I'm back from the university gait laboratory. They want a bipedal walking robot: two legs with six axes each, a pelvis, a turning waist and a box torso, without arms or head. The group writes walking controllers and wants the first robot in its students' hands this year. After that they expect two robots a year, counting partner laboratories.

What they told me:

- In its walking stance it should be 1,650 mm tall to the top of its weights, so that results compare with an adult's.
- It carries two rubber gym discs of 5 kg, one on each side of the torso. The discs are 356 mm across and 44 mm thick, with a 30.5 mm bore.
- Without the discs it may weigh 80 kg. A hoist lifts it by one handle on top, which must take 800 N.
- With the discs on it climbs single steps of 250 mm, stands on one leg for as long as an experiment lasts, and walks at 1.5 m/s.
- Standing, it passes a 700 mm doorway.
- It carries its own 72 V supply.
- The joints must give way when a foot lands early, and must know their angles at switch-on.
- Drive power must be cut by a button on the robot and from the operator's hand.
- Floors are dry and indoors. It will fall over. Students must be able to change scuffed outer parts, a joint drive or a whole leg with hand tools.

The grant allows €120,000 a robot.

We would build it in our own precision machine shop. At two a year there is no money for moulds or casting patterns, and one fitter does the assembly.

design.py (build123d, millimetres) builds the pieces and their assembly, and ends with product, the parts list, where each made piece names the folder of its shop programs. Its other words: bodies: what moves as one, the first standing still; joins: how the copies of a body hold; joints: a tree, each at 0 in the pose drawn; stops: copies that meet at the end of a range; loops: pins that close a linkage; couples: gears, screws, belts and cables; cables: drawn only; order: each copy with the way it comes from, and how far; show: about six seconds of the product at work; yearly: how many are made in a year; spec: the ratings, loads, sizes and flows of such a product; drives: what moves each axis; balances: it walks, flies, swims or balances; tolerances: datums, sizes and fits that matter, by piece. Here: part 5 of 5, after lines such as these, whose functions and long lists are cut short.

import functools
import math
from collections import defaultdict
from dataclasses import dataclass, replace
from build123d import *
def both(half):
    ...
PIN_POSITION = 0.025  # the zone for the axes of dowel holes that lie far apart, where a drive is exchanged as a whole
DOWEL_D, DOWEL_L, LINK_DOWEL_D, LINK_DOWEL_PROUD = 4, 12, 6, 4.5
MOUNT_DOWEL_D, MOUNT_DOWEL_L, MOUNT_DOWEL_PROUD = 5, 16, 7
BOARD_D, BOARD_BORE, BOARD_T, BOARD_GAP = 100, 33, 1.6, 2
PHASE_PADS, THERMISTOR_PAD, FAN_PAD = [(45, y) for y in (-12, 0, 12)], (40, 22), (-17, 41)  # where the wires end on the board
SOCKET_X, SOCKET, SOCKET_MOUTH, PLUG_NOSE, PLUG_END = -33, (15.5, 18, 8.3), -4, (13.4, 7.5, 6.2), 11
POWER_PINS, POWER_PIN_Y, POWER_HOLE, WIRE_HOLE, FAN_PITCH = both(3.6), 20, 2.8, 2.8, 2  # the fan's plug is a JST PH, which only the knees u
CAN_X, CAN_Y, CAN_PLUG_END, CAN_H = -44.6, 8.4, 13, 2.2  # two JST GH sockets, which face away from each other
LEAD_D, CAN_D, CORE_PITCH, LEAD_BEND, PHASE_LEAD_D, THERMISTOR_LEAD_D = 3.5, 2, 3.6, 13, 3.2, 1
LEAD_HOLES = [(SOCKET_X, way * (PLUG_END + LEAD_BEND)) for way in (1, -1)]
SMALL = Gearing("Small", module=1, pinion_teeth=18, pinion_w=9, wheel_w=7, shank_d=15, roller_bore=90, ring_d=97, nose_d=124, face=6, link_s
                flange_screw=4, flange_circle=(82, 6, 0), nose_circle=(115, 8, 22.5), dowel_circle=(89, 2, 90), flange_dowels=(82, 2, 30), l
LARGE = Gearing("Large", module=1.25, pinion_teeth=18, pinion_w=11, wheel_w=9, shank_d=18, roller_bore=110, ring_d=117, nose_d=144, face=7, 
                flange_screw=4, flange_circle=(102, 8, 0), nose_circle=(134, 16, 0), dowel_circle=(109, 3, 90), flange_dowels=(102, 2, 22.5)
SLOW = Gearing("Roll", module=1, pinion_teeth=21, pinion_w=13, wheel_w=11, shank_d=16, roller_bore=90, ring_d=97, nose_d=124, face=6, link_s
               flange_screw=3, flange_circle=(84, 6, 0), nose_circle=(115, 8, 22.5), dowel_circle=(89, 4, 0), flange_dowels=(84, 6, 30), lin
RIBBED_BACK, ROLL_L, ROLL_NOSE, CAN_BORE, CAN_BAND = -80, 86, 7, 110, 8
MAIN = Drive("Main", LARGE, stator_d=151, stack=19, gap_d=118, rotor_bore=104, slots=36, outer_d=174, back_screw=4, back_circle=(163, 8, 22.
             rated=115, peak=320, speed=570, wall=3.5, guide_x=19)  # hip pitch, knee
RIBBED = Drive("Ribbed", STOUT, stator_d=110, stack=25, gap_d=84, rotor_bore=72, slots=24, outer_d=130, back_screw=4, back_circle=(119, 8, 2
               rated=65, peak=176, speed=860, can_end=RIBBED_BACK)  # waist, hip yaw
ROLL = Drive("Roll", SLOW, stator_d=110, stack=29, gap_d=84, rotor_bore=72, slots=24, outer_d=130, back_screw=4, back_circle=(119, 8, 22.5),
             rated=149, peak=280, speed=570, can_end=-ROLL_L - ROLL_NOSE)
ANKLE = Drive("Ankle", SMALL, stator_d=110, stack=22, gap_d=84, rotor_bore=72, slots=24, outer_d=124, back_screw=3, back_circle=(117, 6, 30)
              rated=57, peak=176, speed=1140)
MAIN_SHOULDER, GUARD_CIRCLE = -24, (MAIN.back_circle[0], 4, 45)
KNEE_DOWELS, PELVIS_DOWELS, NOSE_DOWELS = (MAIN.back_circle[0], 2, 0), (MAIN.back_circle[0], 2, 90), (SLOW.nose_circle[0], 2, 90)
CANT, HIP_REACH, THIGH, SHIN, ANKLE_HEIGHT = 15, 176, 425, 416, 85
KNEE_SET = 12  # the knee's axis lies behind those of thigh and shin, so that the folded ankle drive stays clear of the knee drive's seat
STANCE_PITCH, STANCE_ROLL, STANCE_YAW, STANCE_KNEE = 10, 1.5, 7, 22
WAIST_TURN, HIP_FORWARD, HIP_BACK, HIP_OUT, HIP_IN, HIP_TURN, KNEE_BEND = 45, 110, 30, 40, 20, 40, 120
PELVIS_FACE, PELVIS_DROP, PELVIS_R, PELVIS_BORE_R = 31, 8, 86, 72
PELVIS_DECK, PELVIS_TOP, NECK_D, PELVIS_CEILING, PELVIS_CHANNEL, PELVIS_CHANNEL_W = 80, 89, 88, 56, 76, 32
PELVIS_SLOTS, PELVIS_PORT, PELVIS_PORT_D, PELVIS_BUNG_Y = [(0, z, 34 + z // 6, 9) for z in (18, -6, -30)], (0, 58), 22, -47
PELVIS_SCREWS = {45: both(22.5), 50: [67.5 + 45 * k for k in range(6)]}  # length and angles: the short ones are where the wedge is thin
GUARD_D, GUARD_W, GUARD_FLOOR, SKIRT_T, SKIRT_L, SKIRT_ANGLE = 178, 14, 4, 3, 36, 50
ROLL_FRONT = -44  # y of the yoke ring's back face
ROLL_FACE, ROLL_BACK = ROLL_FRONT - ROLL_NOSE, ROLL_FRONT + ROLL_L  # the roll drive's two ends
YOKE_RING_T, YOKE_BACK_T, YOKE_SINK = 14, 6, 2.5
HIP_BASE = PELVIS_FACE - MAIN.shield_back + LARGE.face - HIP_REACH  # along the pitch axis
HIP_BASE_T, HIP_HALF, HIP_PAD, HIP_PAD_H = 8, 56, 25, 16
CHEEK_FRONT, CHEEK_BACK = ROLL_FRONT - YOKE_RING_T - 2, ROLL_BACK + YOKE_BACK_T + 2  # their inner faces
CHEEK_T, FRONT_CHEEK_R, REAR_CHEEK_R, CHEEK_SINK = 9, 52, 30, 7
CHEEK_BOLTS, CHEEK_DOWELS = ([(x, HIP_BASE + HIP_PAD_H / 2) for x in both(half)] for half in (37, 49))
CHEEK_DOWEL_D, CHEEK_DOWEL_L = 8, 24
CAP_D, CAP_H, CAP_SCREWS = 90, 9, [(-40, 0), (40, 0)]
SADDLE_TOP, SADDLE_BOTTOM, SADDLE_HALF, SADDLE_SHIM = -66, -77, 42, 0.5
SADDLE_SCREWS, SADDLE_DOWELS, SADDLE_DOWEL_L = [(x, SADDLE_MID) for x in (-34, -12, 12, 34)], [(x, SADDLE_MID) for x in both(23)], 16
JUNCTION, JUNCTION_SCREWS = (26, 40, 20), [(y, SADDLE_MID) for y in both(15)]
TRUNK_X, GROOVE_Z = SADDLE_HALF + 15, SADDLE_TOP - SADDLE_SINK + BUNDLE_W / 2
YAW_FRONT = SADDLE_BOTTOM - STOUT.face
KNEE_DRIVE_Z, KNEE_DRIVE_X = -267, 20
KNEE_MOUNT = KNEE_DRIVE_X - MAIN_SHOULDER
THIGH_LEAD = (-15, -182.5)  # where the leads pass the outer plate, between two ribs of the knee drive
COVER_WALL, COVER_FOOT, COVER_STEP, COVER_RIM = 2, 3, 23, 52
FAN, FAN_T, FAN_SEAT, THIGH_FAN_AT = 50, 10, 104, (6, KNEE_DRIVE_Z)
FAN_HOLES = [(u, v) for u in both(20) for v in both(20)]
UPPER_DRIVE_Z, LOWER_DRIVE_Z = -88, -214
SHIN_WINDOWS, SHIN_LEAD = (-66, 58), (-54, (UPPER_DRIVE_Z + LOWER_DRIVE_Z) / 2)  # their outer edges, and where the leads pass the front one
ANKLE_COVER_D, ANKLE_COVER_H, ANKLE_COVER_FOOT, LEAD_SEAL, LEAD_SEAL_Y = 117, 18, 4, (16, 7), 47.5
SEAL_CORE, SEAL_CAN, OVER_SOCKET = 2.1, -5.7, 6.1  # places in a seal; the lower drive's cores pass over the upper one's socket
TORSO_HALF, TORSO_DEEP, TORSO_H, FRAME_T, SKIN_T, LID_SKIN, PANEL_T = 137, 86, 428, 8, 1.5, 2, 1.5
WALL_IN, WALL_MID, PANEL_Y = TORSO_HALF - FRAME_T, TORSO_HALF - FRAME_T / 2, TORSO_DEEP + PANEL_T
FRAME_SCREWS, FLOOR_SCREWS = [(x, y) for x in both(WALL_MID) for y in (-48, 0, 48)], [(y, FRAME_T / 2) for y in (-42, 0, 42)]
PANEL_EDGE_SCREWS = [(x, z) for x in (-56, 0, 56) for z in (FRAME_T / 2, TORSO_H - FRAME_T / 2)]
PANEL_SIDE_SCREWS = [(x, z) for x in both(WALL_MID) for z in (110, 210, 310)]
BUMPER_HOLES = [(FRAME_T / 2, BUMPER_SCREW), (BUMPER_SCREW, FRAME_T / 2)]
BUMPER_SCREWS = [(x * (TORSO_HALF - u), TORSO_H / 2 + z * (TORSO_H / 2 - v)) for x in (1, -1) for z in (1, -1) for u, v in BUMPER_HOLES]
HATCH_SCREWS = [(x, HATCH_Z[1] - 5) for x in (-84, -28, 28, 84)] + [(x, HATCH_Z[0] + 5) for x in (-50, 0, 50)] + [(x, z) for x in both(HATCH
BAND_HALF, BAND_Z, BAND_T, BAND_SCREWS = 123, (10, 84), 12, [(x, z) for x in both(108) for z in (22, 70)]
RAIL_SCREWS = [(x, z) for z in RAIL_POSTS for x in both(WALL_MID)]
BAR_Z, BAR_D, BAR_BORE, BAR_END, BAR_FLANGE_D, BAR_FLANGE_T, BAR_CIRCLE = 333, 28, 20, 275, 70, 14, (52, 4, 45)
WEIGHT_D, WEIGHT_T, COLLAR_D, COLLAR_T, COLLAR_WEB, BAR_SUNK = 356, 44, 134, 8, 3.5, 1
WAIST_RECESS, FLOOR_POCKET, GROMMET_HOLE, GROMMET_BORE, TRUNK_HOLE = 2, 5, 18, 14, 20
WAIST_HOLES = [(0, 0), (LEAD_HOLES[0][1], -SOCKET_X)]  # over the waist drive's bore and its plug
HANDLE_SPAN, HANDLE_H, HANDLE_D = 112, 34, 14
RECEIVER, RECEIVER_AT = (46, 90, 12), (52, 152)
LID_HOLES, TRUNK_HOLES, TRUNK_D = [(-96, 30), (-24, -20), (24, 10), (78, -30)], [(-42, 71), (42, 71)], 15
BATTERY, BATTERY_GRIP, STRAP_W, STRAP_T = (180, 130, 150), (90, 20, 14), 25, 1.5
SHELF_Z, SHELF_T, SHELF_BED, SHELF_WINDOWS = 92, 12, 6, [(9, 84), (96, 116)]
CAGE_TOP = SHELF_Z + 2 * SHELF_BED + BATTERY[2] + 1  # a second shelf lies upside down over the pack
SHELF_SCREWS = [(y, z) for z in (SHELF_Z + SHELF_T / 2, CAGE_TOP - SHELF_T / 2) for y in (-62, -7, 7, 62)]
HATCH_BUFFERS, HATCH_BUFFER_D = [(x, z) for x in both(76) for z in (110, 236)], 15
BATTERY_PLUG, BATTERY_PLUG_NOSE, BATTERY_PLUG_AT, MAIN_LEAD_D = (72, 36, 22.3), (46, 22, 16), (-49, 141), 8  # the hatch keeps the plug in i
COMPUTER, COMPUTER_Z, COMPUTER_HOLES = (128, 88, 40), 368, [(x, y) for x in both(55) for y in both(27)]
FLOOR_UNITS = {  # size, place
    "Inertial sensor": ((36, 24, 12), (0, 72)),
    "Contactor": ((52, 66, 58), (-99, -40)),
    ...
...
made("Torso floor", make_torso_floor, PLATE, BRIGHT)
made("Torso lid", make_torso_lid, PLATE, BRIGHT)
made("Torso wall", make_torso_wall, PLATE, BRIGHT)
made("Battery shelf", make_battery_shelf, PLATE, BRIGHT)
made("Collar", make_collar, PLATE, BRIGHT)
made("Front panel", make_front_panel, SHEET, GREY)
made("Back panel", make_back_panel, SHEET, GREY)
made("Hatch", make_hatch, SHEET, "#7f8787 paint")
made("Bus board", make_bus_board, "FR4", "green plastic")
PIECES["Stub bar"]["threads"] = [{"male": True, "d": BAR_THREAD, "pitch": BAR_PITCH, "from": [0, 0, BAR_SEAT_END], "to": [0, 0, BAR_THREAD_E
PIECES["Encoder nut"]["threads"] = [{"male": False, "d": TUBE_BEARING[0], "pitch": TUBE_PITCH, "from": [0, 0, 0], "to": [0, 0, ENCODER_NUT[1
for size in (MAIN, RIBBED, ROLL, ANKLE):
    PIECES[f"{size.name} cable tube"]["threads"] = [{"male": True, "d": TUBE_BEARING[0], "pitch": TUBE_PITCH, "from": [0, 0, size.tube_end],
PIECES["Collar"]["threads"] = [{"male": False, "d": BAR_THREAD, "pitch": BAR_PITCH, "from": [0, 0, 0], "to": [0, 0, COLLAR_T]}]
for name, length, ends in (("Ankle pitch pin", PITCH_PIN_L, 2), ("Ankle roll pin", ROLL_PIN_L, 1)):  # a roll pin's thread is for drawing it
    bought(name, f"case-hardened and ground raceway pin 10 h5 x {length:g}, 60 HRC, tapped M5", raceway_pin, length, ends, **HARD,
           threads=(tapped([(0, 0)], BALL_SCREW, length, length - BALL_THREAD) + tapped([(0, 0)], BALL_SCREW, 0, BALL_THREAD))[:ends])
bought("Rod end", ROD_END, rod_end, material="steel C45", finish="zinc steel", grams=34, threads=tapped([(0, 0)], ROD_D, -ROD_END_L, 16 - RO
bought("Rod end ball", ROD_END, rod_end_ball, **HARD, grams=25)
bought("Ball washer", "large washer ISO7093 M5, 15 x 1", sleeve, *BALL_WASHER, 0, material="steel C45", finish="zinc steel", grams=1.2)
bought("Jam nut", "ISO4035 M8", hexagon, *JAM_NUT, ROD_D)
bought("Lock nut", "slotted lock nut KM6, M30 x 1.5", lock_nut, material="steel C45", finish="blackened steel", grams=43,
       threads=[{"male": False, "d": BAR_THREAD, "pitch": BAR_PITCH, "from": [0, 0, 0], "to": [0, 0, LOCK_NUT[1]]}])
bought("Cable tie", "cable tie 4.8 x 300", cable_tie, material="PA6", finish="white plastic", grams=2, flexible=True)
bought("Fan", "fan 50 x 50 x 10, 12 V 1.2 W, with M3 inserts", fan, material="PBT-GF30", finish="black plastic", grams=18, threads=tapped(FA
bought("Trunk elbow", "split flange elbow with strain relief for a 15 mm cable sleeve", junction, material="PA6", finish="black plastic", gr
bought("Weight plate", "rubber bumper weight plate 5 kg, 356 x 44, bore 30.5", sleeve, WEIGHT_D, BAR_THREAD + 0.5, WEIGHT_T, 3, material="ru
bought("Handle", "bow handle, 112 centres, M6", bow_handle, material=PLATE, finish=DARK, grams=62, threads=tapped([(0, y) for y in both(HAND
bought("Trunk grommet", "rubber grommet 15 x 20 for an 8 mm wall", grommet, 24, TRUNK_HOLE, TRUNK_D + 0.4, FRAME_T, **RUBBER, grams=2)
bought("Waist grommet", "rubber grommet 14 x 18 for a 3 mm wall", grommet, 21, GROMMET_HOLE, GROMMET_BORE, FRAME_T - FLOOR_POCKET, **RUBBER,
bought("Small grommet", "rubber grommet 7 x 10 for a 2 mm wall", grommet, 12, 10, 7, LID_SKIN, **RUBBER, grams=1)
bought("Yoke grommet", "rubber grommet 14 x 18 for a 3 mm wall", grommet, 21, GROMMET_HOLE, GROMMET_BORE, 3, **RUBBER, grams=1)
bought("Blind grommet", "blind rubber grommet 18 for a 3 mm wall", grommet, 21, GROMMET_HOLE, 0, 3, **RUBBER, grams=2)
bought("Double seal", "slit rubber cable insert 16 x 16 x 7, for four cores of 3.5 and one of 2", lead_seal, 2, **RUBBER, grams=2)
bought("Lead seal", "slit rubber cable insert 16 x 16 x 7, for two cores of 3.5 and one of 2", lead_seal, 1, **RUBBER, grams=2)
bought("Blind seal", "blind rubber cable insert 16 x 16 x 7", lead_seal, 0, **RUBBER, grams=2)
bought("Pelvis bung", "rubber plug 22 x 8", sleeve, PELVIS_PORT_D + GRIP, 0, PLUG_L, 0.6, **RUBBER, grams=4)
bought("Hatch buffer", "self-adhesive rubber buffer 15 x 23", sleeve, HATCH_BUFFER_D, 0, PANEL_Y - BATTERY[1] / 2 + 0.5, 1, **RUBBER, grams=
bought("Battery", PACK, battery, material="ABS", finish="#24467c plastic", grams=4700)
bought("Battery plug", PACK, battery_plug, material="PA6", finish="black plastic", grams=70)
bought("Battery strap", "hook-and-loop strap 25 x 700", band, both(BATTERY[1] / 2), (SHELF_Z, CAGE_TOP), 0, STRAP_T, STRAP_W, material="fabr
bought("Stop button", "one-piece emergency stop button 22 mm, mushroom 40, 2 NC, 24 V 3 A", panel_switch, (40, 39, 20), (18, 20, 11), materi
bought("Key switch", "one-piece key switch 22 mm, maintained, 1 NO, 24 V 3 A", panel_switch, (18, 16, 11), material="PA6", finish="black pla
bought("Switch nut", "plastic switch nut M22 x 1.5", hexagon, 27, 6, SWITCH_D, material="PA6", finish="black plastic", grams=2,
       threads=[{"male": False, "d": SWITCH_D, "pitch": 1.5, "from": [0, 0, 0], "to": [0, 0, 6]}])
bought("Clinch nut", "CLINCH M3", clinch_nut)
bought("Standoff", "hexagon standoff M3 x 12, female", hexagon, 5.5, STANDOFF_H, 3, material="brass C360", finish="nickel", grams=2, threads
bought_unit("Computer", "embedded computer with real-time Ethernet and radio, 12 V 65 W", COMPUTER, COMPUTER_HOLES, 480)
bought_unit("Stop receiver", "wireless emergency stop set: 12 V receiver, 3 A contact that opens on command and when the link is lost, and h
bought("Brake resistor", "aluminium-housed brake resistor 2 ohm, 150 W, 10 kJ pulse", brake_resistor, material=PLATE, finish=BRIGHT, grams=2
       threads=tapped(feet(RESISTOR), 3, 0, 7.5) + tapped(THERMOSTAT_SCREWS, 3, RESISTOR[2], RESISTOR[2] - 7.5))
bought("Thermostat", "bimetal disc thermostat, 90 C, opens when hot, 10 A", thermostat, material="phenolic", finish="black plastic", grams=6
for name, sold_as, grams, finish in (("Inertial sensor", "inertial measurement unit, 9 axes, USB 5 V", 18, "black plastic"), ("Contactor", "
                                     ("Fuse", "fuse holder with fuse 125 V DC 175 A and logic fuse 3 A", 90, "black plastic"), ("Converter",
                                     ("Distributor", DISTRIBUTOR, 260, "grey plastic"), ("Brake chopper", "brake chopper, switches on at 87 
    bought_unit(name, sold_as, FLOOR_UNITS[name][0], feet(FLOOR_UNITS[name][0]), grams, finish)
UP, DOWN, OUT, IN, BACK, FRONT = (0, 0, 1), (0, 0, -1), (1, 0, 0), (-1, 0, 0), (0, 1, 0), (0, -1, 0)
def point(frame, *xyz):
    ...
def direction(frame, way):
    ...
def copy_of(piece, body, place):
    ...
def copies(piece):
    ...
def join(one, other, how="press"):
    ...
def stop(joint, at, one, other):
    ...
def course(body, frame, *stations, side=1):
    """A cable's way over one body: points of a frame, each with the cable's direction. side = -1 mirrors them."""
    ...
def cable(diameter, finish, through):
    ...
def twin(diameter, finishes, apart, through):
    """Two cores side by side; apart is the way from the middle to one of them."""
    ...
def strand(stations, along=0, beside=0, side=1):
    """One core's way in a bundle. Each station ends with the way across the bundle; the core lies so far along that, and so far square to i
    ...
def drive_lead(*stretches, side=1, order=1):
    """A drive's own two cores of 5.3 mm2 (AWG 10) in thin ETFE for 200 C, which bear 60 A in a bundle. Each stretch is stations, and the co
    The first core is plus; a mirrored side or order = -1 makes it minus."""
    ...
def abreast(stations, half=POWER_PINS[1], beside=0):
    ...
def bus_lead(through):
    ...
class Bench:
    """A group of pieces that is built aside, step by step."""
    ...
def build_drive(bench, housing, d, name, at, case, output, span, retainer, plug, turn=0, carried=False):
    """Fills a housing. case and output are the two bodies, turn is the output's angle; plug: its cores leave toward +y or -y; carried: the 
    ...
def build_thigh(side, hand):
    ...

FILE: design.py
def build_leg(bench, pelvis, side, hand):
    at, yoke_at, hip, yoke = LEGS[side]["bracket"], LEGS[side]["yoke"], f"{hand} hip", f"{hand} yoke"
    drive, pitch = PELVIS * pitch_axis(side) * Pos(0, 0, PELVIS_FACE - MAIN.shield_back), Bench(f"{hand} pitch drive")
    span = [side * (STANCE_PITCH + v) for v in (-HIP_FORWARD, HIP_BACK)]
    housing = pitch.fit("Main housing", "pelvis", drive)
    pitch.fit("Pitch guard", "pelvis", drive)
    pitch.screws("ISO4762", 3, 10, "pelvis", drive, top(MAIN_SHOULDER + GUARD_FLOOR), circle_points(*GUARD_CIRCLE))
    build_drive(pitch, housing, MAIN, f"{hand} hip pitch", drive, "pelvis", hip, span, f"{hand.capitalize()} pitch stop ring", side, -side * STANCE_PITCH)
    bench.pins(MOUNT_DOWEL_D, MOUNT_DOWEL_L, "pelvis", drive, top(MAIN.back + MOUNT_DOWEL_PROUD), circle_points(*PELVIS_DOWELS), pelvis)
    bench.take(pitch, drive)
    for length, angles in PELVIS_SCREWS.items():
        bench.screws("ISO4762", 4, length, "pelvis", drive, top(MAIN_SHOULDER), [polar(MAIN.back_circle[0] / 2, angle) for angle in angles])
    buffers = bench.fit_each("Hip buffer", "pelvis", [drive * place for place in hip_buffers(side)])
    base = bench.fit("Hip base", hip, at)
    for end, buffer in zip(sorted(span), buffers):
        stop(f"{hand} hip pitch", end, base, buffer)
    bench.screws("ISO10642", LARGE.link_screw, 16, hip, at, top(HIP_BASE + HIP_BASE_T), circle_points(*LARGE.link_circle))

    def fit_cheek(piece, y, way):
        face = facing(y + way * CHEEK_T, way)
        bench.pins(CHEEK_DOWEL_D, CHEEK_DOWEL_L, hip, at, face, CHEEK_DOWELS, base)
        cheek = bench.fit(piece, hip, at, (0, way, 0))
        bench.screws("ISO10642", 6, 20, hip, at, face, CHEEK_BOLTS)
        return cheek

    fit_cheek("Hip front cheek", CHEEK_FRONT, -1)
    drive, roll = yoke_at * ROLL_DRIVE, Bench(f"{hand} roll drive")
    span = [side * (v - STANCE_ROLL) for v in (-HIP_IN, HIP_OUT)]
    build_drive(roll, roll.fit("Roll housing", yoke, drive), ROLL, f"{hand} hip roll", drive, yoke, hip, span, "Yoke ring", -side, -side * (CANT + STANCE_ROLL), carried=True)
    bench.take(roll, at, BACK, 200)
    bench.screws("ISO4762", SLOW.link_screw, 12, hip, at, facing(CHEEK_FRONT - CHEEK_T + CHEEK_SINK, -1), circle_points(*SLOW.link_circle))
    cap = at * facing(CHEEK_FRONT - CHEEK_T, -1)(0, 0)
    bench.fit("Hip cap", hip, cap)
    bench.screws("ISO4762", 3, 10, hip, cap, top(COVER_FOOT), CAP_SCREWS)

    # The leg goes on, and the roll drive is plugged in, while the yoke is still open at the back.
    leg, saddle = build_thigh(side, hand)
    bench.take(leg, yoke_at, DOWN)
    bench.pins(LINK_DOWEL_D, SADDLE_DOWEL_L, yoke, yoke_at, facing(ROLL_FRONT - YOKE_BACK_T, -1), SADDLE_DOWELS, saddle, pull=True)
    bench.screws("ISO4762", 5, 25, yoke, yoke_at, facing(ROLL_FRONT - YOKE_RING_T, -1), SADDLE_SCREWS)
    bench.pins(LINK_DOWEL_D, SADDLE_DOWEL_L, yoke, yoke_at, facing(ROLL_BACK + YOKE_BACK_T, 1), SADDLE_DOWELS, saddle, pull=True)
    bench.fit("Saddle shim", yoke, yoke_at, BACK)
    lid = Bench(f"{hand} yoke back")
    back = lid.fit("Yoke back", yoke, drive)
    for piece, hole in zip(("Blind grommet", "Yoke grommet"), LEAD_HOLES[::side]):
        lid.fit(piece, yoke, drive * bottom(ROLL.can_end - 2)(*hole))
    join(lid.bearing("Hip bearing", at * facing(CHEEK_BACK, 1)(0, 0), yoke, hip)[0], back)
    bench.take(lid, at, BACK)
    bench.screws("ISO10642", 4, 40, yoke, drive, bottom(ROLL.can_end - YOKE_BACK_T), circle_points(*ROLL.back_circle))
    bench.screws("ISO4762", 5, 16, yoke, yoke_at, facing(ROLL_BACK + YOKE_BACK_T, 1), SADDLE_SCREWS)
    buffer = bench.fit("Roll buffer", yoke, drive * bottom(ROLL_FACE - CHEEK_BACK)(*ROLL_STOPS[side]))
    join(buffer, back, "glue")
    cheek = fit_cheek("Hip rear cheek", CHEEK_BACK, 1)
    for end in span:
        stop(f"{hand} hip roll", end, buffer, cheek)


def build_torso():
    at, bench = TORSO, Bench("torso")

    def screws(standard, size, length, face, points, group=bench):
        group.screws(standard, size, length, "torso", at, face, points)

    drive = PELVIS * WAIST_DRIVE
    build_drive(bench, bench.fit("Ribbed housing", "torso", drive), RIBBED, "waist", drive, "torso", "pelvis", both(WAIST_TURN), "Waist stop ring", -1, carried=True)
    floor = Bench("torso floor")
    floor.fit("Torso floor", "torso", at)
    for piece, (size, place) in FLOOR_UNITS.items():
        floor.fit(piece, "torso", at * top(FRAME_T)(*place))
        screws("ISO7380", 3, 8 if place[0] else 12, bottom(FLOOR_POCKET if place[0] else 0), around(place, feet(size)), floor)
    floor.fit_all("Trunk grommet", "torso", [at * Pos(*p) for p in TRUNK_HOLES])
    floor.fit_all("Waist grommet", "torso", [at * Pos(*p, FLOOR_POCKET) for p in WAIST_HOLES])
    bench.take(floor)
    screws("ISO4762", 4, 35, top(FRAME_T), circle_points(*RIBBED.back_circle))
    bench.fit("Torso wall", "torso", at)
    wall = Bench("right wall")
    wall.fit("Torso wall", "torso", at * Rot(0, 0, 180))
    wall.fit("Stop receiver", "torso", at * flank(-TORSO_HALF, -1)(*RECEIVER_AT))
    screws("ISO7380", 3, 8, flank(SKIN_T - TORSO_HALF, 1), around(RECEIVER_AT, feet(RECEIVER)), wall)
    bench.take(wall)
    for way in (1, -1):
        screws("ISO7380", 4, 12, flank(way * TORSO_HALF, way), FLOOR_SCREWS)
    shelves = bench.fit_all("Battery shelf", "torso", [at, at * Pos(0, 0, SHELF_Z + CAGE_TOP) * Rot(0, 180, 0)], FRONT, 200)
    for way in (1, -1):
        screws("ISO7380", 4, 16, flank(way * TORSO_HALF, way), SHELF_SCREWS)
    pack = copy_of("Battery", "torso", at * Pos(0, 0, SHELF_Z + SHELF_BED))
    bench.step([pack, copy_of("Battery plug", "torso", at * facing(-BATTERY[1] / 2, -1)(*BATTERY_PLUG_AT))], at, FRONT, 200)
    strap = copy_of("Battery strap", "torso", at * flank(0, 1)(0, 0))
    bench.steps.append({"put": [strap], "in_place": "tied"})
    for held in (pack, *shelves):
        join(strap, held, "tie")

    lid = Bench("torso lid")
    lid.fit("Torso lid", "torso", at)
    lid.fit("Handle", "torso", at * Pos(0, 0, TORSO_H))
    screws("ISO4762", 6, 20, bottom(TORSO_H - FRAME_T), [(0, y) for y in both(HANDLE_SPAN / 2)], lid)
    lid.fit_all("Small grommet", "torso", [at * top(TORSO_H - LID_SKIN)(*p) for p in LID_HOLES])
    bench.take(lid)
    screws("ISO7380", 4, 16, top(TORSO_H), FRAME_SCREWS)

    back, inside, outside = Bench("back panel"), facing(TORSO_DEEP, -1), facing(PANEL_Y, 1)
    back.fit("Back panel", "torso", at)
    for piece, place in (("Stop button", STOP_BUTTON_AT), ("Key switch", KEY_SWITCH_AT)):
        back.fit(piece, "torso", at * outside(*place))
        back.fit("Switch nut", "torso", at * inside(*place))
    back.fit("Fan", "torso", at * inside(*BACK_FAN_AT))
    back.fit_all("Standoff", "torso", [at * inside(*p) for p in around(BUS_BOARD_AT, BUS_BOARD_HOLES)])
    screws("ISO7380", 3, 6, outside, around(BACK_FAN_AT, FAN_HOLES) + around(BUS_BOARD_AT, BUS_BOARD_HOLES), back)
    resistor = at * inside(*RESISTOR_AT)
    back.fit("Brake resistor", "torso", resistor)
    screws("ISO7380", 3, 8, outside, around(RESISTOR_AT, feet(RESISTOR)), back)
    back.fit("Thermostat", "torso", resistor * Pos(0, 0, RESISTOR[2]))
    back.screws("ISO7380", 3, 6, "torso", resistor, top(RESISTOR[2] + 0.7), THERMOSTAT_SCREWS)
    back.fit("Bus board", "torso", at * inside(*BUS_BOARD_AT) * Pos(0, 0, STANDOFF_H))
    screws("ISO7380", 3, 6, facing(TORSO_DEEP - STANDOFF_H - BOARD_T, -1), around(BUS_BOARD_AT, BUS_BOARD_HOLES), back)
    bench.take(back, at, BACK)
    front = Bench("front panel")
    panel = front.fit("Front panel", "torso", at)
    for nut in front.fit_all("Clinch nut", "torso", [at * facing(-TORSO_DEEP, 1)(*p) for p in HATCH_SCREWS + BAND_SCREWS]):
        join(nut, panel)
    front.fit("Computer", "torso", at * facing(-TORSO_DEEP, 1)(0, COMPUTER_Z))
    screws("ISO7380", 3, 6, facing(-PANEL_Y, -1), around((0, COMPUTER_Z), COMPUTER_HOLES), front)
    bench.take(front, at, FRONT)
    for way in (1, -1):
        screws("ISO7380", 3, 8, facing(way * PANEL_Y, way), PANEL_EDGE_SCREWS + PANEL_SIDE_SCREWS)
    door = Bench("hatch")
    hatch = door.fit("Hatch", "torso", at)
    for buffer in door.fit_all("Hatch buffer", "torso", [at * facing(-PANEL_Y, 1)(*p) for p in HATCH_BUFFERS]):  # they press the pack against the shelves' lips
        join(buffer, hatch, "glue")
    bench.take(door, at, FRONT)
    screws("ISO7380", 3, 5, facing(-PANEL_Y - PANEL_T, -1), HATCH_SCREWS)
    bench.fit("Chest band", "torso", at, FRONT)
    screws("ISO7380", 3, 8, facing(-PANEL_Y - 5, -1), BAND_SCREWS)
    bench.fit_all("Back rail", "torso", [at * Pos(x, PANEL_Y, 0) for x in both(WALL_MID)], BACK)
    screws("ISO4762", 3, 12, facing(PANEL_Y + 4, 1), RAIL_SCREWS)
    screws("ISO7380", 3, 8, outside, [(x, z) for x, z in BUMPER_SCREWS if z < FRAME_T])
    four = [(-TORSO_HALF, 0), (TORSO_HALF, 0), (TORSO_HALF, TORSO_H), (-TORSO_HALF, TORSO_H)]
    for turn, which in ((0, range(4)), (180, (2, 3))):
        for k in which:
            corner = at * Rot(0, 0, turn) * facing(-PANEL_Y, -1)(*four[k]) * Rot(0, 0, 90 * k)
            bench.fit("Corner bumper", "torso", corner)
            bench.screws("ISO4762", 3, 12, "torso", corner, top(4), BUMPER_HOLES)

    for way in (1, -1):
        wall = at * flank(way * TORSO_HALF, way)(0, BAR_Z)
        bench.fit("Stub bar", "torso", wall)
        bench.screws("ISO10642", 6, 20, "torso", wall, top(BAR_FLANGE_T - BAR_SUNK), circle_points(*BAR_CIRCLE))
        bench.fit("Weight plate", "torso", wall * Pos(0, 0, BAR_FLANGE_T), UP, 150)
        bench.fit("Collar", "torso", wall * Pos(0, 0, BAR_FLANGE_T + WEIGHT_T))
        bench.fit("Lock nut", "torso", wall * Pos(0, 0, BAR_FLANGE_T + WEIGHT_T + COLLAR_T))
    return bench


def past_ankle(way, z, above, x=SOCKET_X, level=ANKLE.socket):
    """A station of the leads that run down through a drive of the left shin, so far above the board's middle."""
    drive = ankle_drive(way, z)
    return point(drive, x, way * above, level), direction(drive, (0, -way, 0)), direction(drive, IN)


def wire_leg(side, hand):
    """The trunk holds a pair of cores for each of the leg's five drives, and the bus, which goes from board to board."""
    def over(link, *stations):
        return course(f"{hand} {link}", LEGS[side][link], *stations, side=side)

    def seal(way, z, end):
        return over("shin", *[past_ankle(way, z, end * LEAD_SEAL_Y - y) for y in both(LEAD_SEAL[1] / 2)])

    def ankle_bus(way, z, end):
        return strand(over("shin", past_ankle(way, z, end * CAN_PLUG_END, CAN_X, ANKLE.board_top - CAN_H)))

    hole, step, half = LEAD_HOLES[0][1], CORE_PITCH, CORE_PITCH / 2
    roll_y, yaw_z, knee_x = ROLL_FACE - ROLL.socket, YAW_FRONT + RIBBED.socket, KNEE_DRIVE_X - MAIN.socket
    roll_bus, yaw_bus, knee_bus = ROLL_FACE - ROLL.board_top + CAN_H, YAW_FRONT + RIBBED.board_top - CAN_H, KNEE_DRIVE_X - MAIN.board_top + CAN_H
    (trunk_x, trunk_y), (lead_y, lead_z), (window_y, window_z) = TRUNK_HOLES[1], THIGH_LEAD, SHIN_LEAD
    # The trunk hangs free between its clamp in the torso and the elbow; waist and hip at the ends of their ranges take 525 of it.
    cable(TRUNK_D, LEAD, course("torso", TORSO, ((trunk_x, -61, 60), BACK), ((trunk_x, trunk_y - 50, 60), BACK), ((trunk_x, trunk_y, 10), DOWN), ((trunk_x, trunk_y, -3), DOWN), ((trunk_x, 134, -96), (0.05, 0.4, -1)), side=side)
          + over("yoke", ((-96, 136, -14), (0.5, -0.1, -0.85)), ((0, 122, -74), (0.95, -0.4, 0)), ((TRUNK_X, 48, GROOVE_Z), FRONT), ((TRUNK_X, JUNCTION[1] / 2 - 5, GROOVE_Z), FRONT)))
    to_roll = over("yoke", ((TRUNK_X, -3, GROOVE_Z + 4), UP, IN), ((64, 18, -44), BACK, (-0.7, 0, -0.7)), ((63, 50, -44), BACK, (-0.3, 0, -0.95)),
                   ((43, 69, -38.5), (-0.95, 0, 0.3), (-0.3, 0, -0.95)), ((hole, 50, SOCKET_X), FRONT, DOWN), ((hole, roll_y + LEAD_BEND, SOCKET_X), FRONT, DOWN))
    bore = (over("yoke", ((TRUNK_X, JUNCTION[1] / 2 - 5, GROOVE_Z), FRONT, OUT), ((SADDLE_HALF, 0, GROOVE_Z), IN, FRONT), ((16, 0, GROOVE_Z), IN, FRONT), ((0, 0, GROOVE_Z - 16), DOWN, FRONT))
            + over("thigh", ((0, 0, YAW_FRONT + RIBBED.tube_end), DOWN, FRONT)))
    flute = over("thigh", ((24, lead_y, lead_z), OUT, FRONT), ((knee_x - 9, lead_y, lead_z), OUT, FRONT), ((knee_x + 6, lead_y - 3, lead_z - 17), (0, -0.4, -1), (0, -1, 0.4)))
    past_knee = over("thigh", *[((knee_x + 9, SOCKET_X, KNEE_DRIVE_Z - z), DOWN, FRONT) for z in both(30)], ((knee_x + 2.5, -20, -336), (-0.3, 0.4, -1), (0, -1, -0.4)),
                     ((72, -14, -359), (-1, 0.2, -0.6), FRONT), ((50, -4, -382), (-0.5, 0.3, -1), FRONT), ((45, KNEE_SET - 8, 20 - THIGH), (0, 0.15, -1), FRONT))
    enters, leaves, arrives = seal(-1, UPPER_DRIVE_Z, 1), seal(-1, UPPER_DRIVE_Z, -1), seal(1, LOWER_DRIVE_Z, 1)
    through_shin = leaves + over("shin", ((18, window_y - 2, window_z), IN, FRONT), ((-18, window_y - 2, window_z), IN, FRONT)) + arrives

    drive_lead(abreast(to_roll, half), abreast(over("yoke", ((PLUG_END, roll_y, SOCKET_X), IN, DOWN))), side=side)
    drive_lead((bore, (step, step), (0, step)), abreast(over("thigh", ((-5, -14, -176), (-0.25, -1, -0.3), OUT), ((-21, -27, -174), (-1, 0, 0.45), FRONT)), half),
               abreast(over("thigh", ((SOCKET_X, -PLUG_END, yaw_z), BACK, IN))), side=side)
    ends = ([abreast(over("thigh", *[((knee_x, SOCKET_X, KNEE_DRIVE_Z + z), DOWN, FRONT) for z in (30, PLUG_END)]))],
            [abreast(past_knee, half, half), abreast(enters, SEAL_CORE), abreast(over("shin", past_ankle(-1, UPPER_DRIVE_Z, PLUG_END)))],
            [abreast(past_knee, half, -half), abreast(enters + over("shin", past_ankle(-1, UPPER_DRIVE_Z, SOCKET_MOUTH - SOCKET[1])), SEAL_CORE, -OVER_SOCKET),
             abreast(through_shin, SEAL_CORE), abreast(over("shin", past_ankle(1, LOWER_DRIVE_Z, PLUG_END)))])
    for column, end, order in zip((step, 0, -step), ends, (1, 1, -1)):  # knee, upper and lower ankle drive
        drive_lead((bore, (column, -step), (column, 0)), (flute, (1.1 * column, -1.2 * half), (1.1 * column, 1.2 * half)), *end, side=side, order=order)

    bus_lead(strand(to_roll[:-1], 4.7) + over("yoke", ((hole, ROLL_BACK - 1, SOCKET_X - 5), (0, -1, -0.3)), ((CAN_PLUG_END, roll_bus, CAN_X), IN)))
    bus_lead(strand(bore, -step, step, side) + over("thigh", ((-12, 13, -172), (-1, 1, 0)), ((-35, 27, -167), (-1, 0, 0.5)), ((CAN_X, CAN_PLUG_END, yaw_bus), FRONT)))
    bus_lead(over("thigh", ((CAN_X, -CAN_PLUG_END, yaw_bus), FRONT), ((-33, -29, -165), (1, -0.3, -0.6)), ((-12, -30, -180), (1, 0.1, -0.4))) + strand(flute, 7.2)
             + over("thigh", ((knee_bus + 2, -33, KNEE_DRIVE_Z + 46), (0, -0.6, -1)), ((knee_bus, CAN_X, KNEE_DRIVE_Z + CAN_PLUG_END), DOWN)))
    bus_lead(over("thigh", ((knee_bus, CAN_X, KNEE_DRIVE_Z - CAN_PLUG_END), DOWN)) + strand(past_knee[2:] + enters, -SEAL_CAN) + ankle_bus(-1, UPPER_DRIVE_Z, 1))
    bus_lead(ankle_bus(-1, UPPER_DRIVE_Z, -1) + strand(through_shin, -SEAL_CAN) + ankle_bus(1, LOWER_DRIVE_Z, 1))
    # The fan's lead lies in a loop, so that its plug can be reached with the cover lifted.
    fan_x, loop = FAN_SEAT - 3, FAN / 2 + 13
    twin(1.2, SUPPLY, direction(LEGS[side]["thigh"], (-0.7 * side, FAN_PITCH / 2, 0)), over("thigh", *[((x, y, KNEE_DRIVE_Z + side * z), (u, v, side * w)) for (x, y, z), (u, v, w) in (
        ((fan_x, 8, -FAN / 2), DOWN), ((fan_x, 22, -loop), BACK), ((fan_x, loop, -20), UP), ((fan_x, loop, 20), UP), ((fan_x, FAN_PAD[0] + 8, FAN_PAD[1]), FRONT), ((KNEE_DRIVE_X - MAIN.board_top + 0.7, *FAN_PAD), IN))]))


def wire_torso():
    def run(diameter, finish, *stations):
        cable(diameter, finish, course("torso", TORSO, *stations))

    def pair(finishes, *stations):
        twin(1.6, finishes, (1.25, 0, 0), course("torso", TORSO, *stations))

    hole_x, hole_y = WAIST_HOLES[1]
    waist_z, waist_bus = (RIBBED_BACK + WAIST_RECESS - z for z in (RIBBED.socket, RIBBED.board_top - CAN_H))
    bus_y, bus_z, computer_y = TORSO_DEEP - STANDOFF_H - BOARD_T, BUS_BOARD_AT[1], COMPUTER[2] - TORSO_DEEP
    plug = {name: (x, bus_y, bus_z + z) for name, (x, z) in BUS_PLUGS.items()}
    pack_x, pack_y, (plus_z, minus_z) = BATTERY_PLUG_AT[0] - BATTERY_PLUG[0] / 2, -(BATTERY[1] + BATTERY_PLUG[2]) / 2, [BATTERY_PLUG_AT[1] - v for v in both(9)]
    run(MAIN_LEAD_D, SUPPLY[0], ((pack_x, pack_y, plus_z), IN), ((-111, -47, plus_z), BACK), ((-111, 16, plus_z), BACK), ((-108, 46, plus_z - 30), DOWN), ((-108, 46, 92), DOWN), ((-106, 60, 42), DOWN))  # pack to fuse
    run(MAIN_LEAD_D, SUPPLY[0], ((-89, 26, 28), OUT), ((-73, 26, 28), OUT), ((-48, 1, 28), FRONT), ((-73, -24, 28), IN))  # fuse to contactor
    run(MAIN_LEAD_D, SUPPLY[0], ((-73, -33, 42), OUT), ((-45, -61, 42), FRONT))  # contactor to distributor
    run(MAIN_LEAD_D, SUPPLY[1], ((pack_x, pack_y, minus_z), IN), ((-111, -47, minus_z), BACK), ((-108, -14, minus_z - 30), DOWN), ((-82, -14, 76), OUT), ((-52, -14, 76), OUT), ((-18, -61, 74), FRONT))  # pack to distributor
    run(3, SUPPLY[0], ((pack_x, pack_y, plus_z - 7), IN), ((-100, -50, plus_z - 7), BACK), ((-100, 12, plus_z - 7), BACK), ((-100, 30, 124), DOWN), ((-100, 30, 42), DOWN))  # logic outlet to its fuse
    run(3, SUPPLY[0], ((-89, 8, 20), OUT), ((0, -30, 18), OUT), ((71, -34, 20), OUT))  # logic fuse to converter
    run(3, SUPPLY[1], ((pack_x, pack_y, minus_z + 7), IN), ((-100, -50, minus_z + 7), BACK), ((-100, -12, minus_z + 7), BACK), ((-100, 4, 122), DOWN), ((-100, 4, 94), DOWN), ((-84, 4, 80), OUT),
        ((50, -8, 80), OUT), ((78, -24, 30), DOWN))  # logic outlet to converter, minus
    for finish, shift in zip(SUPPLY, both(2)):
        run(LEAD_D, finish, ((58, -61, 34 + shift), BACK), ((58, 8, 34 + shift), BACK), ((73, 24, 32 + shift), OUT))  # distributor to brake chopper
        run(LEAD_D, finish, ((110 + shift, 52, 24), BACK), ((110 + shift, 79, 50), UP), ((110 + shift, 79, 270), UP), ((80, 79, 320 + 1.5 * shift), (-1, 0, 0.7)),
            ((RESISTOR_AT[0] + RESISTOR[0] / 2, 76, 349 + shift), IN))  # brake chopper to its resistor
    run(4, LEAD, ((104, -40, 30), UP), ((104, -40, 300), UP), ((64, -62, 360), IN))  # 12 V to the computer
    pair(SUPPLY, ((104, -14, 30), UP), ((104, -14, 250), UP), ((34, 40, bus_z), BACK), (plug["supply"], BACK))  # 12 V to the bus board
    run(4, "grey rubber", ((0, computer_y, 350), BACK), (plug["computer"], BACK))  # computer to bus board
    run(4, "grey rubber", (plug["CAN"], FRONT), ((40, 44, 268), OUT), ((82, 40, 266), OUT), ((102, 40, 246), DOWN), ((102, 40, 96), DOWN), ((84, 34, 74), (-1, -0.4, 0)), ((20, -61, 74), FRONT))  # three CAN pairs
    run(3, LEAD, ((-10, 78, 20), UP), ((-22, 80, 42), (-1, 0, 0.6)), ((-76, 79, 92), UP), ((-76, 79, 256), UP), ((-84, 0, 330), (0, -1, 0.6)), ((-COMPUTER[0] / 2, -60, COMPUTER_Z), OUT))  # inertial sensor
    pair(STOP_CHAIN, ((KEY_SWITCH_AT[0], PANEL_Y - SWITCH_DEEP, KEY_SWITCH_AT[1]), FRONT), ((88, -14, 30), DOWN))  # key switch to the converter's enable input
    (chain_x, _, chain_z), (button_x, button_z), (resistor_x, resistor_z), tabs = plug["button"], STOP_BUTTON_AT, RESISTOR_AT, TORSO_DEEP - RESISTOR[2] - 20
    for (x0, y0, z0), (x1, y1, z1) in (((chain_x + PLUG_PITCH["XH"], bus_y, chain_z), (button_x + 3, PANEL_Y - SWITCH_DEEP, button_z)), ((button_x - 3, PANEL_Y - SWITCH_DEEP, button_z), (resistor_x + 6, tabs, resistor_z)),
                                       ((resistor_x - 6, tabs, resistor_z), (chain_x - PLUG_PITCH["XH"], bus_y, chain_z))):  # bus board, stop button, thermostat and back, in one loop
        run(1.6, STOP_CHAIN[0], ((x0, y0, z0), FRONT), (((x0 + x1) / 2, 16, (z0 + z1) / 2), (x1 - x0, 0, z1 - z0)), ((x1, y1, z1), BACK))
    run(4, STOP_CHAIN[0], (plug["receiver"], FRONT), ((-80, 48, 286), IN), ((-106, 48, 260), DOWN), ((-112, 52, 170), DOWN), ((-128, *RECEIVER_AT), IN), ((-TORSO_HALF, *RECEIVER_AT), IN))  # stop receiver, four cores
    pair(STOP_CHAIN, (plug["coil"], FRONT), ((-82, -30, 266), (-1, -0.6, 0)), ((-104, -40, 244), DOWN), ((-104, -40, 66), DOWN))  # contactor coil
    pair(SUPPLY, (plug["fan"], FRONT), ((-40, 58, 324), (-1, 0, 0.4)), ((-56, 76, 332), (-0.2, 0.8, 0.5)), ((-58, 81, BACK_FAN_AT[1] - FAN / 2), UP))  # fan
    for (x0, y0), (x1, y1), rise in ((*LID_HOLES[:2], 66), (*LID_HOLES[2:], 42)):  # spare data leads, looped over the lid and back to the computer
        for shift in both(1.6):
            run(3, "white rubber", ((x0 / 2 + 3 * shift, computer_y, 384), BACK), ((x0, y0 + shift, TORSO_H - 10), UP), ((x0, y0 + shift, TORSO_H + 6), UP),
                (((x0 + x1) / 2, (y0 + y1) / 2 + 4 * shift, TORSO_H + rise + 3 * shift), (x1 - x0, y1 - y0, 0)), ((x1, y1 + shift, TORSO_H + 6), DOWN), ((x1, y1 + shift, TORSO_H - 10), DOWN),
                ((0.7 * x1 + 3 * shift, computer_y, 396), FRONT))

    to_waist = course("torso", TORSO, ((hole_x, -61, 30), BACK, UP), ((hole_x, hole_y - 20, 30), BACK, UP), ((hole_x, hole_y, waist_z + LEAD_BEND), DOWN, BACK))
    drive_lead(abreast(to_waist, CORE_PITCH / 2), abreast(course("torso", TORSO, ((PLUG_END, hole_y, waist_z), IN, BACK))))
    bus_lead(strand(to_waist, 4.7) + course("torso", TORSO, ((hole_x, hole_y + 5, 1), (0, 0.3, -1)), ((CAN_PLUG_END, -CAN_X, waist_bus), IN)))
    bore = course("torso", TORSO, ((0, -61, 30), BACK, UP), ((0, -20, 30), BACK, UP), ((0, 0, 10), DOWN, BACK)) + course("pelvis", PELVIS, ((0, 0, PELVIS_CHANNEL), DOWN, BACK))
    hip = pitch_axis(1) * Pos(0, 0, PELVIS_FACE - MAIN.shield_back)
    (x, _, z), (bus_x, _, bus_z) = point(hip, SOCKET_X, 0, MAIN.socket), point(hip, CAN_X, 0, MAIN.board_top - CAN_H)
    for side in (1, -1):
        drive_lead(abreast(bore, CORE_PITCH / 2, CORE_PITCH / 2), abreast(course("pelvis", PELVIS, ((8, 18, 49), (0.3, 1, -0.4), UP), ((20, 36, 37), (0.7, 0, -0.7), BACK), side=side), CORE_PITCH / 2),
                   abreast(course("pelvis", PELVIS, ((x, PLUG_END, z), FRONT, direction(hip, OUT)), side=side)), side=side)
    bus_lead(course("torso", TORSO, ((-CAN_PLUG_END, -CAN_X, waist_bus), IN), ((-22, -CAN_X, waist_bus), IN), ((-29, 37, -2), (0, -1, 0.4)), ((-19, 10, 1), FRONT), ((-11, 0, 1), OUT), ((-5.2, 0, -5), DOWN))
             + course("pelvis", PELVIS, ((-5.2, 0, PELVIS_CHANNEL), DOWN), ((6, -5, 54), (1, 0, -0.3)), ((24, 14, 52), (0.3, 1, 0)), ((31, 24, 46), (0.6, 0, -0.8)), ((bus_x, CAN_PLUG_END, bus_z), FRONT)))
    bus_lead(course("pelvis", PELVIS, ((bus_x, -CAN_PLUG_END, bus_z), FRONT), ((0, -36, bus_z), IN), ((-bus_x, -CAN_PLUG_END, bus_z), BACK)))


ROBOT = Bench("robot")
WEDGE = ROBOT.fit("Pelvis", "pelvis", PELVIS)
ROBOT.take(build_torso())
for height, length, in_channel in ((PELVIS_CHANNEL, 20, True), (PELVIS_CEILING, 40, False)):
    ROBOT.screws("ISO4762", SMALL.link_screw, length, "pelvis", PELVIS, bottom(height), [p for p in WAIST_SCREWS if (abs(p[1]) < 1) == in_channel])
join(ROBOT.fit("Pelvis bung", "pelvis", PELVIS * facing(PELVIS_BUNG_Y, -1)(*PELVIS_PORT)), WEDGE)
wire_torso()
for leg_side, leg_hand in ((1, "left"), (-1, "right")):
    build_leg(ROBOT, WEDGE, leg_side, leg_hand)
    wire_leg(leg_side, leg_hand)

def stride(side, hand, lift=0, spread=0, turn=0, knee=0, toes=0, edge=0):
    return {f"{hand} hip pitch": -side * lift, f"{hand} hip roll": side * spread, f"{hand} hip yaw": side * turn, f"{hand} knee": -side * knee,
            f"{hand} upper ankle drive": round(-side * crank_drop(side, -side, UPPER_DRIVE_Z, toes + edge), 1), f"{hand} lower ankle drive": round(side * crank_drop(side, side, LOWER_DRIVE_Z, toes - edge), 1)}


SHOW = []
for leg_side, leg_hand in ((1, "left"), (-1, "right")):
    for waist, seconds, pose in ((-12, 0.7, dict(lift=-12, knee=62, toes=12)), (24, 0.9, dict(lift=62, spread=4, knee=82, toes=22)),
                                 (10, 0.7, dict(lift=36, spread=16, turn=18, knee=26, toes=-10, edge=10)), (0, 0.7, {})):
        SHOW.append({"move": {"waist": leg_side * waist, **stride(leg_side, leg_hand, **pose)}, "seconds": seconds})


if __name__ == "__main__":
    assembly = Compound(children=[
        *copies("Small fixed ring"),  # Small fixed ring
        *copies("Large fixed ring"),  # Large fixed ring
        *copies("Roll fixed ring"),  # Roll fixed ring
        *copies("Small output ring"),  # Small output ring
        *copies("Large output ring"),  # Large output ring
        *copies("Roll output ring"),  # Roll output ring
        *copies("Small planet pinion"),  # Small planet pinion
        *copies("Large planet pinion"),  # Large planet pinion
        *copies("Roll planet pinion"),  # Roll planet pinion
        *copies("Small planet wheel"),  # Small planet wheel
        *copies("Large planet wheel"),  # Large planet wheel
        *copies("Roll planet wheel"),  # Roll planet wheel
        *copies("Small carrier"),  # Small carrier
        *copies("Large carrier"),  # Large carrier
        *copies("Roll carrier"),  # Roll carrier
        *copies("Small carrier plate"),  # Small carrier plate
        *copies("Large carrier plate"),  # Large carrier plate
        *copies("Roll carrier plate"),  # Roll carrier plate
        *copies("Small output flange"),  # Small output flange
        *copies("Ribbed output flange"),  # Ribbed output flange
        *copies("Large output flange"),  # Large output flange
        *copies("Roll output flange"),  # Roll output flange
        *copies("Small bearing retainer"),  # Small bearing retainer
        *copies("Waist stop ring"),  # Waist stop ring
        *copies("Yaw stop ring"),  # Yaw stop ring
        *copies("Left pitch stop ring"),  # Left pitch stop ring
        *copies("Right pitch stop ring"),  # Right pitch stop ring
        *copies("Large bearing retainer"),  # Large bearing retainer
        *copies("Stop buffer"),  # Stop buffer
        *copies("Encoder nut"),  # Encoder nut
        *copies("Small grease shield"),  # Small grease shield
        *copies("Large grease shield"),  # Large grease shield
        *copies("Main sun shaft"),  # Main sun shaft
        *copies("Ribbed sun shaft"),  # Ribbed sun shaft
        *copies("Roll sun shaft"),  # Roll sun shaft
        *copies("Ankle sun shaft"),  # Ankle sun shaft
        *copies("Main rotor hub"),  # Main rotor hub
        *copies("Ribbed rotor hub"),  # Ribbed rotor hub
        *copies("Roll rotor hub"),  # Roll rotor hub
        *copies("Ankle rotor hub"),  # Ankle rotor hub
        *copies("Main end shield"),  # Main end shield
        *copies("Ribbed end shield"),  # Ribbed end shield
        *copies("Roll end shield"),  # Roll end shield
        *copies("Ankle end shield"),  # Ankle end shield
        *copies("Main cable tube"),  # Main cable tube
        *copies("Ribbed cable tube"),  # Ribbed cable tube
        *copies("Roll cable tube"),  # Roll cable tube
        *copies("Ankle cable tube"),  # Ankle cable tube
        *copies("Main housing"),  # Main housing
        *copies("Ribbed housing"),  # Ribbed housing
        *copies("Roll housing"),  # Roll housing
        *copies("Lead guide"),  # Lead guide
        *copies("Driver board"),  # Driver board
        *copies("Small output bearing inner ring"),  # Small output bearing inner ring
        *copies("Small output bearing outer ring"),  # Small output bearing outer ring
        *copies("Large output bearing inner ring"),  # Large output bearing inner ring
        *copies("Large output bearing outer ring"),  # Large output bearing outer ring
        *copies("Rotor bearing inner ring"),  # Rotor bearing inner ring
        *copies("Rotor bearing outer ring"),  # Rotor bearing outer ring
        *copies("Hip bearing inner ring"),  # Hip bearing inner ring
        *copies("Hip bearing outer ring"),  # Hip bearing outer ring
        *copies("Carrier bearing inner ring"),  # Carrier bearing inner ring
        *copies("Carrier bearing outer ring"),  # Carrier bearing outer ring
        *copies("Tube bearing inner ring"),  # Tube bearing inner ring
        *copies("Tube bearing outer ring"),  # Tube bearing outer ring
        *copies("Small bearing shim"),  # Small bearing shim
        *copies("Large bearing shim"),  # Large bearing shim
        *copies("Small planet needles"),  # Small planet needles
        *copies("Large planet needles"),  # Large planet needles
        *copies("Roll planet needles"),  # Roll planet needles
        *copies("Planet shim"),  # Planet shim
        *copies("Parallel key"),  # Parallel key
        *copies("Dowel sleeve"),  # Dowel sleeve
        *copies("Link bearing cup"),  # Link bearing cup
        *copies("Link bearing needles"),  # Link bearing needles
        *copies("Knee bearing cup"),  # Knee bearing cup
        *copies("Knee bearing needles"),  # Knee bearing needles
        *copies("Ankle bearing cup"),  # Ankle bearing cup
        *copies("Ankle bearing needles"),  # Ankle bearing needles
        *copies("Knee thrust washer"),  # Knee thrust washer
        *copies("Ankle thrust washer"),  # Ankle thrust washer
        *copies("Thermal pad"),  # Thermal pad
        *copies("Drive socket"),  # Drive socket
        *copies("Drive plug"),  # Drive plug
        *copies("Encoder ring"),  # Encoder ring
        *copies("Output encoder ring"),  # Output encoder ring
        *copies("Read head"),  # Read head
        *copies("Tube plug"),  # Tube plug
        *copies("Hip buffer"),  # Hip buffer
        *copies("Knee buffer"),  # Knee buffer
        *copies("Roll buffer"),  # Roll buffer
        *copies("Fork buffer"),  # Fork buffer
        *copies("Ridge buffer"),  # Ridge buffer
        *copies("Main stator"),  # Main stator
        *copies("Main rotor"),  # Main rotor
        *copies("Ribbed stator"),  # Ribbed stator
        *copies("Ribbed rotor"),  # Ribbed rotor
        *copies("Roll stator"),  # Roll stator
        *copies("Roll rotor"),  # Roll rotor
        *copies("Ankle stator"),  # Ankle stator
        *copies("Ankle rotor"),  # Ankle rotor
        *copies("Pelvis"),  # Pelvis
        *copies("Hip base"),  # Hip base
        *copies("Hip front cheek"),  # Hip front cheek
        *copies("Hip rear cheek"),  # Hip rear cheek
        *copies("Yoke back"),  # Yoke back
        *copies("Saddle"),  # Saddle
        *copies("Saddle shim"),  # Saddle shim
        *copies("Thigh head"),  # Thigh head
        *copies("Left outer plate"),  # Left outer plate
        *copies("Right outer plate"),  # Right outer plate
        *copies("Left inner plate"),  # Left inner plate
        *copies("Right inner plate"),  # Right inner plate
        *copies("Thigh bridge"),  # Thigh bridge
        *copies("Knee stop block"),  # Knee stop block
        *copies("Knee crank"),  # Knee crank
        *copies("Knee crank cheek"),  # Knee crank cheek
        *copies("Knee link"),  # Knee link
        *copies("Left shin"),  # Left shin
        *copies("Right shin"),  # Right shin
        *copies("Ankle crank"),  # Ankle crank
        *copies("Foot keel"),  # Foot keel
        *copies("Yoke ring"),  # Yoke ring
        *copies("Stub bar"),  # Stub bar
        *copies("Knee shaft"),  # Knee shaft
        *copies("Ankle cross"),  # Ankle cross
        *copies("Heel shaft"),  # Heel shaft
        *copies("Crank stud"),  # Crank stud
        *copies("Long rod"),  # Long rod
        *copies("Short rod"),  # Short rod
        *copies("Pitch guard"),  # Pitch guard
        *copies("Hip cap"),  # Hip cap
        *copies("Left outer cover"),  # Left outer cover
        *copies("Right outer cover"),  # Right outer cover
        *copies("Left inner cover"),  # Left inner cover
        *copies("Right inner cover"),  # Right inner cover
        *copies("Shin guard"),  # Shin guard
        *copies("Knee pad"),  # Knee pad
        *copies("Ankle cover"),  # Ankle cover
        *copies("Foot cover"),  # Foot cover
        *copies("Chest band"),  # Chest band
        *copies("Corner bumper"),  # Corner bumper
        *copies("Back rail"),  # Back rail
        *copies("Foot plate"),  # Foot plate
        *copies("Sole"),  # Sole
        *copies("Torso floor"),  # Torso floor
        *copies("Torso lid"),  # Torso lid
        *copies("Torso wall"),  # Torso wall
        *copies("Battery shelf"),  # Battery shelf
        *copies("Collar"),  # Collar
        *copies("Front panel"),  # Front panel
        *copies("Back panel"),  # Back panel
        *copies("Hatch"),  # Hatch
        *copies("Bus board"),  # Bus board
        *copies("Ankle pitch pin"),  # Ankle pitch pin
        *copies("Ankle roll pin"),  # Ankle roll pin
        *copies("Rod end"),  # Rod end
        *copies("Rod end ball"),  # Rod end ball
        *copies("Ball washer"),  # Ball washer
        *copies("Jam nut"),  # Jam nut
        *copies("Lock nut"),  # Lock nut
        *copies("Cable tie"),  # Cable tie
        *copies("Fan"),  # Fan
        *copies("Trunk elbow"),  # Trunk elbow
        *copies("Weight plate"),  # Weight plate
        *copies("Handle"),  # Handle
        *copies("Trunk grommet"),  # Trunk grommet
        *copies("Waist grommet"),  # Waist grommet
        *copies("Small grommet"),  # Small grommet
        *copies("Yoke grommet"),  # Yoke grommet
        *copies("Blind grommet"),  # Blind grommet
        *copies("Double seal"),  # Double seal
        *copies("Lead seal"),  # Lead seal
        *copies("Blind seal"),  # Blind seal
        *copies("Pelvis bung"),  # Pelvis bung
        *copies("Hatch buffer"),  # Hatch buffer
        *copies("Battery"),  # Battery
        *copies("Battery plug"),  # Battery plug
        *copies("Battery strap"),  # Battery strap
        *copies("Stop button"),  # Stop button
        *copies("Key switch"),  # Key switch
        *copies("Switch nut"),  # Switch nut
        *copies("Clinch nut"),  # Clinch nut
        *copies("Standoff"),  # Standoff
        *copies("Computer"),  # Computer
        *copies("Stop receiver"),  # Stop receiver
        *copies("Brake resistor"),  # Brake resistor
        *copies("Thermostat"),  # Thermostat
        *copies("Inertial sensor"),  # Inertial sensor
        *copies("Contactor"),  # Contactor
        *copies("Fuse"),  # Fuse
        *copies("Converter"),  # Converter
        *copies("Distributor"),  # Distributor
        *copies("Brake chopper"),  # Brake chopper
        *copies("Dowel 4x10"),  # Dowel 4x10
        *copies("Dowel 8x24"),  # Dowel 8x24
        *copies("Dowel 4x12"),  # Dowel 4x12
        *copies("Countersunk screw M3x8"),  # Countersunk screw M3x8
        *copies("Countersunk screw M4x14"),  # Countersunk screw M4x14
        *copies("Countersunk screw M4x20"),  # Countersunk screw M4x20
        *copies("Cap screw M4x10"),  # Cap screw M4x10
        *copies("Dowel 6x12"),  # Dowel 6x12
        *copies("Button screw M3x6"),  # Button screw M3x6
        *copies("Button screw M3x12"),  # Button screw M3x12
        *copies("Button screw M3x8"),  # Button screw M3x8
        *copies("Cap screw M4x35"),  # Cap screw M4x35
        *copies("Button screw M4x12"),  # Button screw M4x12
        *copies("Button screw M4x16"),  # Button screw M4x16
        *copies("Cap screw M6x20"),  # Cap screw M6x20
        *copies("Button screw M3x5"),  # Button screw M3x5
        *copies("Cap screw M3x12"),  # Cap screw M3x12
        *copies("Countersunk screw M6x20"),  # Countersunk screw M6x20
        *copies("Cap screw M5x20"),  # Cap screw M5x20
        *copies("Cap screw M5x40"),  # Cap screw M5x40
        *copies("Cap screw M3x10"),  # Cap screw M3x10
        *copies("Dowel 8x28"),  # Dowel 8x28
        *copies("Dowel 5x16"),  # Dowel 5x16
        *copies("Cap screw M4x45"),  # Cap screw M4x45
        *copies("Cap screw M4x50"),  # Cap screw M4x50
        *copies("Countersunk screw M6x16"),  # Countersunk screw M6x16
        *copies("Dowel 4x14"),  # Dowel 4x14
        *copies("Dowel 8x32"),  # Dowel 8x32
        *copies("Dowel 3x12"),  # Dowel 3x12
        *copies("Cap screw M5x12"),  # Cap screw M5x12
        *copies("Countersunk screw M4x35"),  # Countersunk screw M4x35
        *copies("Dowel 5x12"),  # Dowel 5x12
        *copies("Cap screw M4x16"),  # Cap screw M4x16
        *copies("Countersunk screw M6x14"),  # Countersunk screw M6x14
        *copies("Button screw M4x10"),  # Button screw M4x10
        *copies("Cap screw M3x16"),  # Cap screw M3x16
        *copies("Countersunk screw M5x14"),  # Countersunk screw M5x14
        *copies("Dowel 10x50"),  # Dowel 10x50
        *copies("Countersunk screw M5x12"),  # Countersunk screw M5x12
        *copies("Cap screw M3x8"),  # Cap screw M3x8
        *copies("Button screw M5x10"),  # Button screw M5x10
        *copies("Dowel 12x50"),  # Dowel 12x50
        *copies("Dowel 12x24"),  # Dowel 12x24
        *copies("Cap screw M5x16"),  # Cap screw M5x16
        *copies("Pull dowel 6x16"),  # Pull dowel 6x16
        *copies("Cap screw M5x25"),  # Cap screw M5x25
        *copies("Countersunk screw M4x40"),  # Countersunk screw M4x40
    ])


def placed(*patterns):
    """Pin holes that are held to PIN_POSITION, and measured on every piece. A pattern is a face and points on it."""
    return {"features": [{"at": point(face(*p), 0, 0, -2), "position": PIN_POSITION} for face, points in patterns for p in points]}


TOLERANCES = {
    # These are screwed together and their pin holes reamed through both; they are marked, and stay a pair.
    "together": [*([f"{g.name} carrier", f"{g.name} carrier plate"] for g in (SMALL, LARGE, SLOW)), *([f"{g.name} output ring", f"{g.name} output flange"] for g in (SMALL, LARGE, SLOW)),
                 ["Small output ring", "Ribbed output flange"], ["Roll output flange", "Hip front cheek"], ["Knee crank", "Knee crank cheek"]],
    "Roll housing": placed((top(0), circle_points(*NOSE_DOWELS))),
    "Yoke ring": placed((top(YOKE_RING_T - ROLL_NOSE), circle_points(*NOSE_DOWELS))),
    "Main housing": placed((top(MAIN_SHOULDER), circle_points(*KNEE_DOWELS)), (bottom(MAIN.back), circle_points(*PELVIS_DOWELS))),
    "Main end shield": placed((bottom(MAIN.shield_back), circle_points(*PELVIS_DOWELS))),
    "Pelvis": placed(*[(on(pitch_axis(side), top(PELVIS_FACE)), circle_points(*PELVIS_DOWELS)) for side in (1, -1)]),
    **{f"{hand} outer plate": placed((flank(side * KNEE_MOUNT, side), around((0, KNEE_DRIVE_Z), circle_points(*KNEE_DOWELS)))) for hand, side in (("Left", 1), ("Right", -1))},
}

product = {
    "name": "Bipedal walking robot",
    "yearly": 2,
    "pieces": PIECES,
    "bodies": BODIES,
    "joins": JOINS,
    "joints": JOINTS,
    "stops": STOPS,
    "loops": LOOPS,
    "couples": COUPLES,
    "drives": DRIVES,
    "balances": True,
    # 72 V rail, 84 V when full: pack, 180 A lasting and 360 A for 3 s -> fuse 175 A -> contactor 250 A -> distributor, all on 25 mm2 for 200 C. Pulling the pack's plug makes everything dead.
    # Each of the 13 drives has its own 60 A fuse in the distributor, its own two cores and its own plug; no drive's current passes another's.
    # At top speed a drive takes 15 to 25 A at rated torque and 42 to 55 A at peak; its board is laid out for 60 A.
    # A leg with all six drives at rated takes 113 A, two knees at peak 100 A, one leg's push-off 161 A, a jump from both 322 A. The computer holds the sum under 340 A.
    # The brake chopper has a slow 15 A fuse of its own, behind the contactor. It holds the rail at 87 V, and its resistor takes 3.8 kW in pulses.
    # Should it fail short, 42 A open that fuse within 2 s (7 of the resistor's 10 kJ); the thermostat on the resistor answers a slower overload.
    # 12 V rail: the pack's logic outlet, which stays on if the main one trips -> fuse 3 A -> converter, 8 A, turned on by the key switch -> computer, bus board, torso fan, stop receiver and contactor coil.
    # Each motor has three leads to its own driver board, which makes its own 12 V and 3.3 V and reads two encoders: the rotor's, and the output's absolute one on the cable tube.
    # The last board of each bus takes a 120 ohm plug. CAN 1: waist -> through its bore -> left hip pitch -> right hip pitch.
    # CAN 2 and 3, in the trunks: a stub from the elbow to hip roll; through the yaw bore -> hip yaw -> knee (with the thigh fan) -> upper ankle -> lower ankle.
    # The stop button, the thermostat and the stop receiver lie in series with the contactor's coil, so each cuts all drives. The inertial sensor hangs on the computer.
    # There are no brakes. A driver that loses its supply, bus or controller shorts its motor, fed by that motor if need be, so a knee or hip sinks at about 2 rad/s.
    "cables": CABLES,
    "tolerances": TOLERANCES,
    "order": ROBOT.steps,
    "show": SHOW,
    "spec": {"size": [None, None, 1650], "grams": 75000, "volts": 72, "loads": [{"on": "Handle-1", "newtons": 800, "way": [0, 0, 1]}]},
}
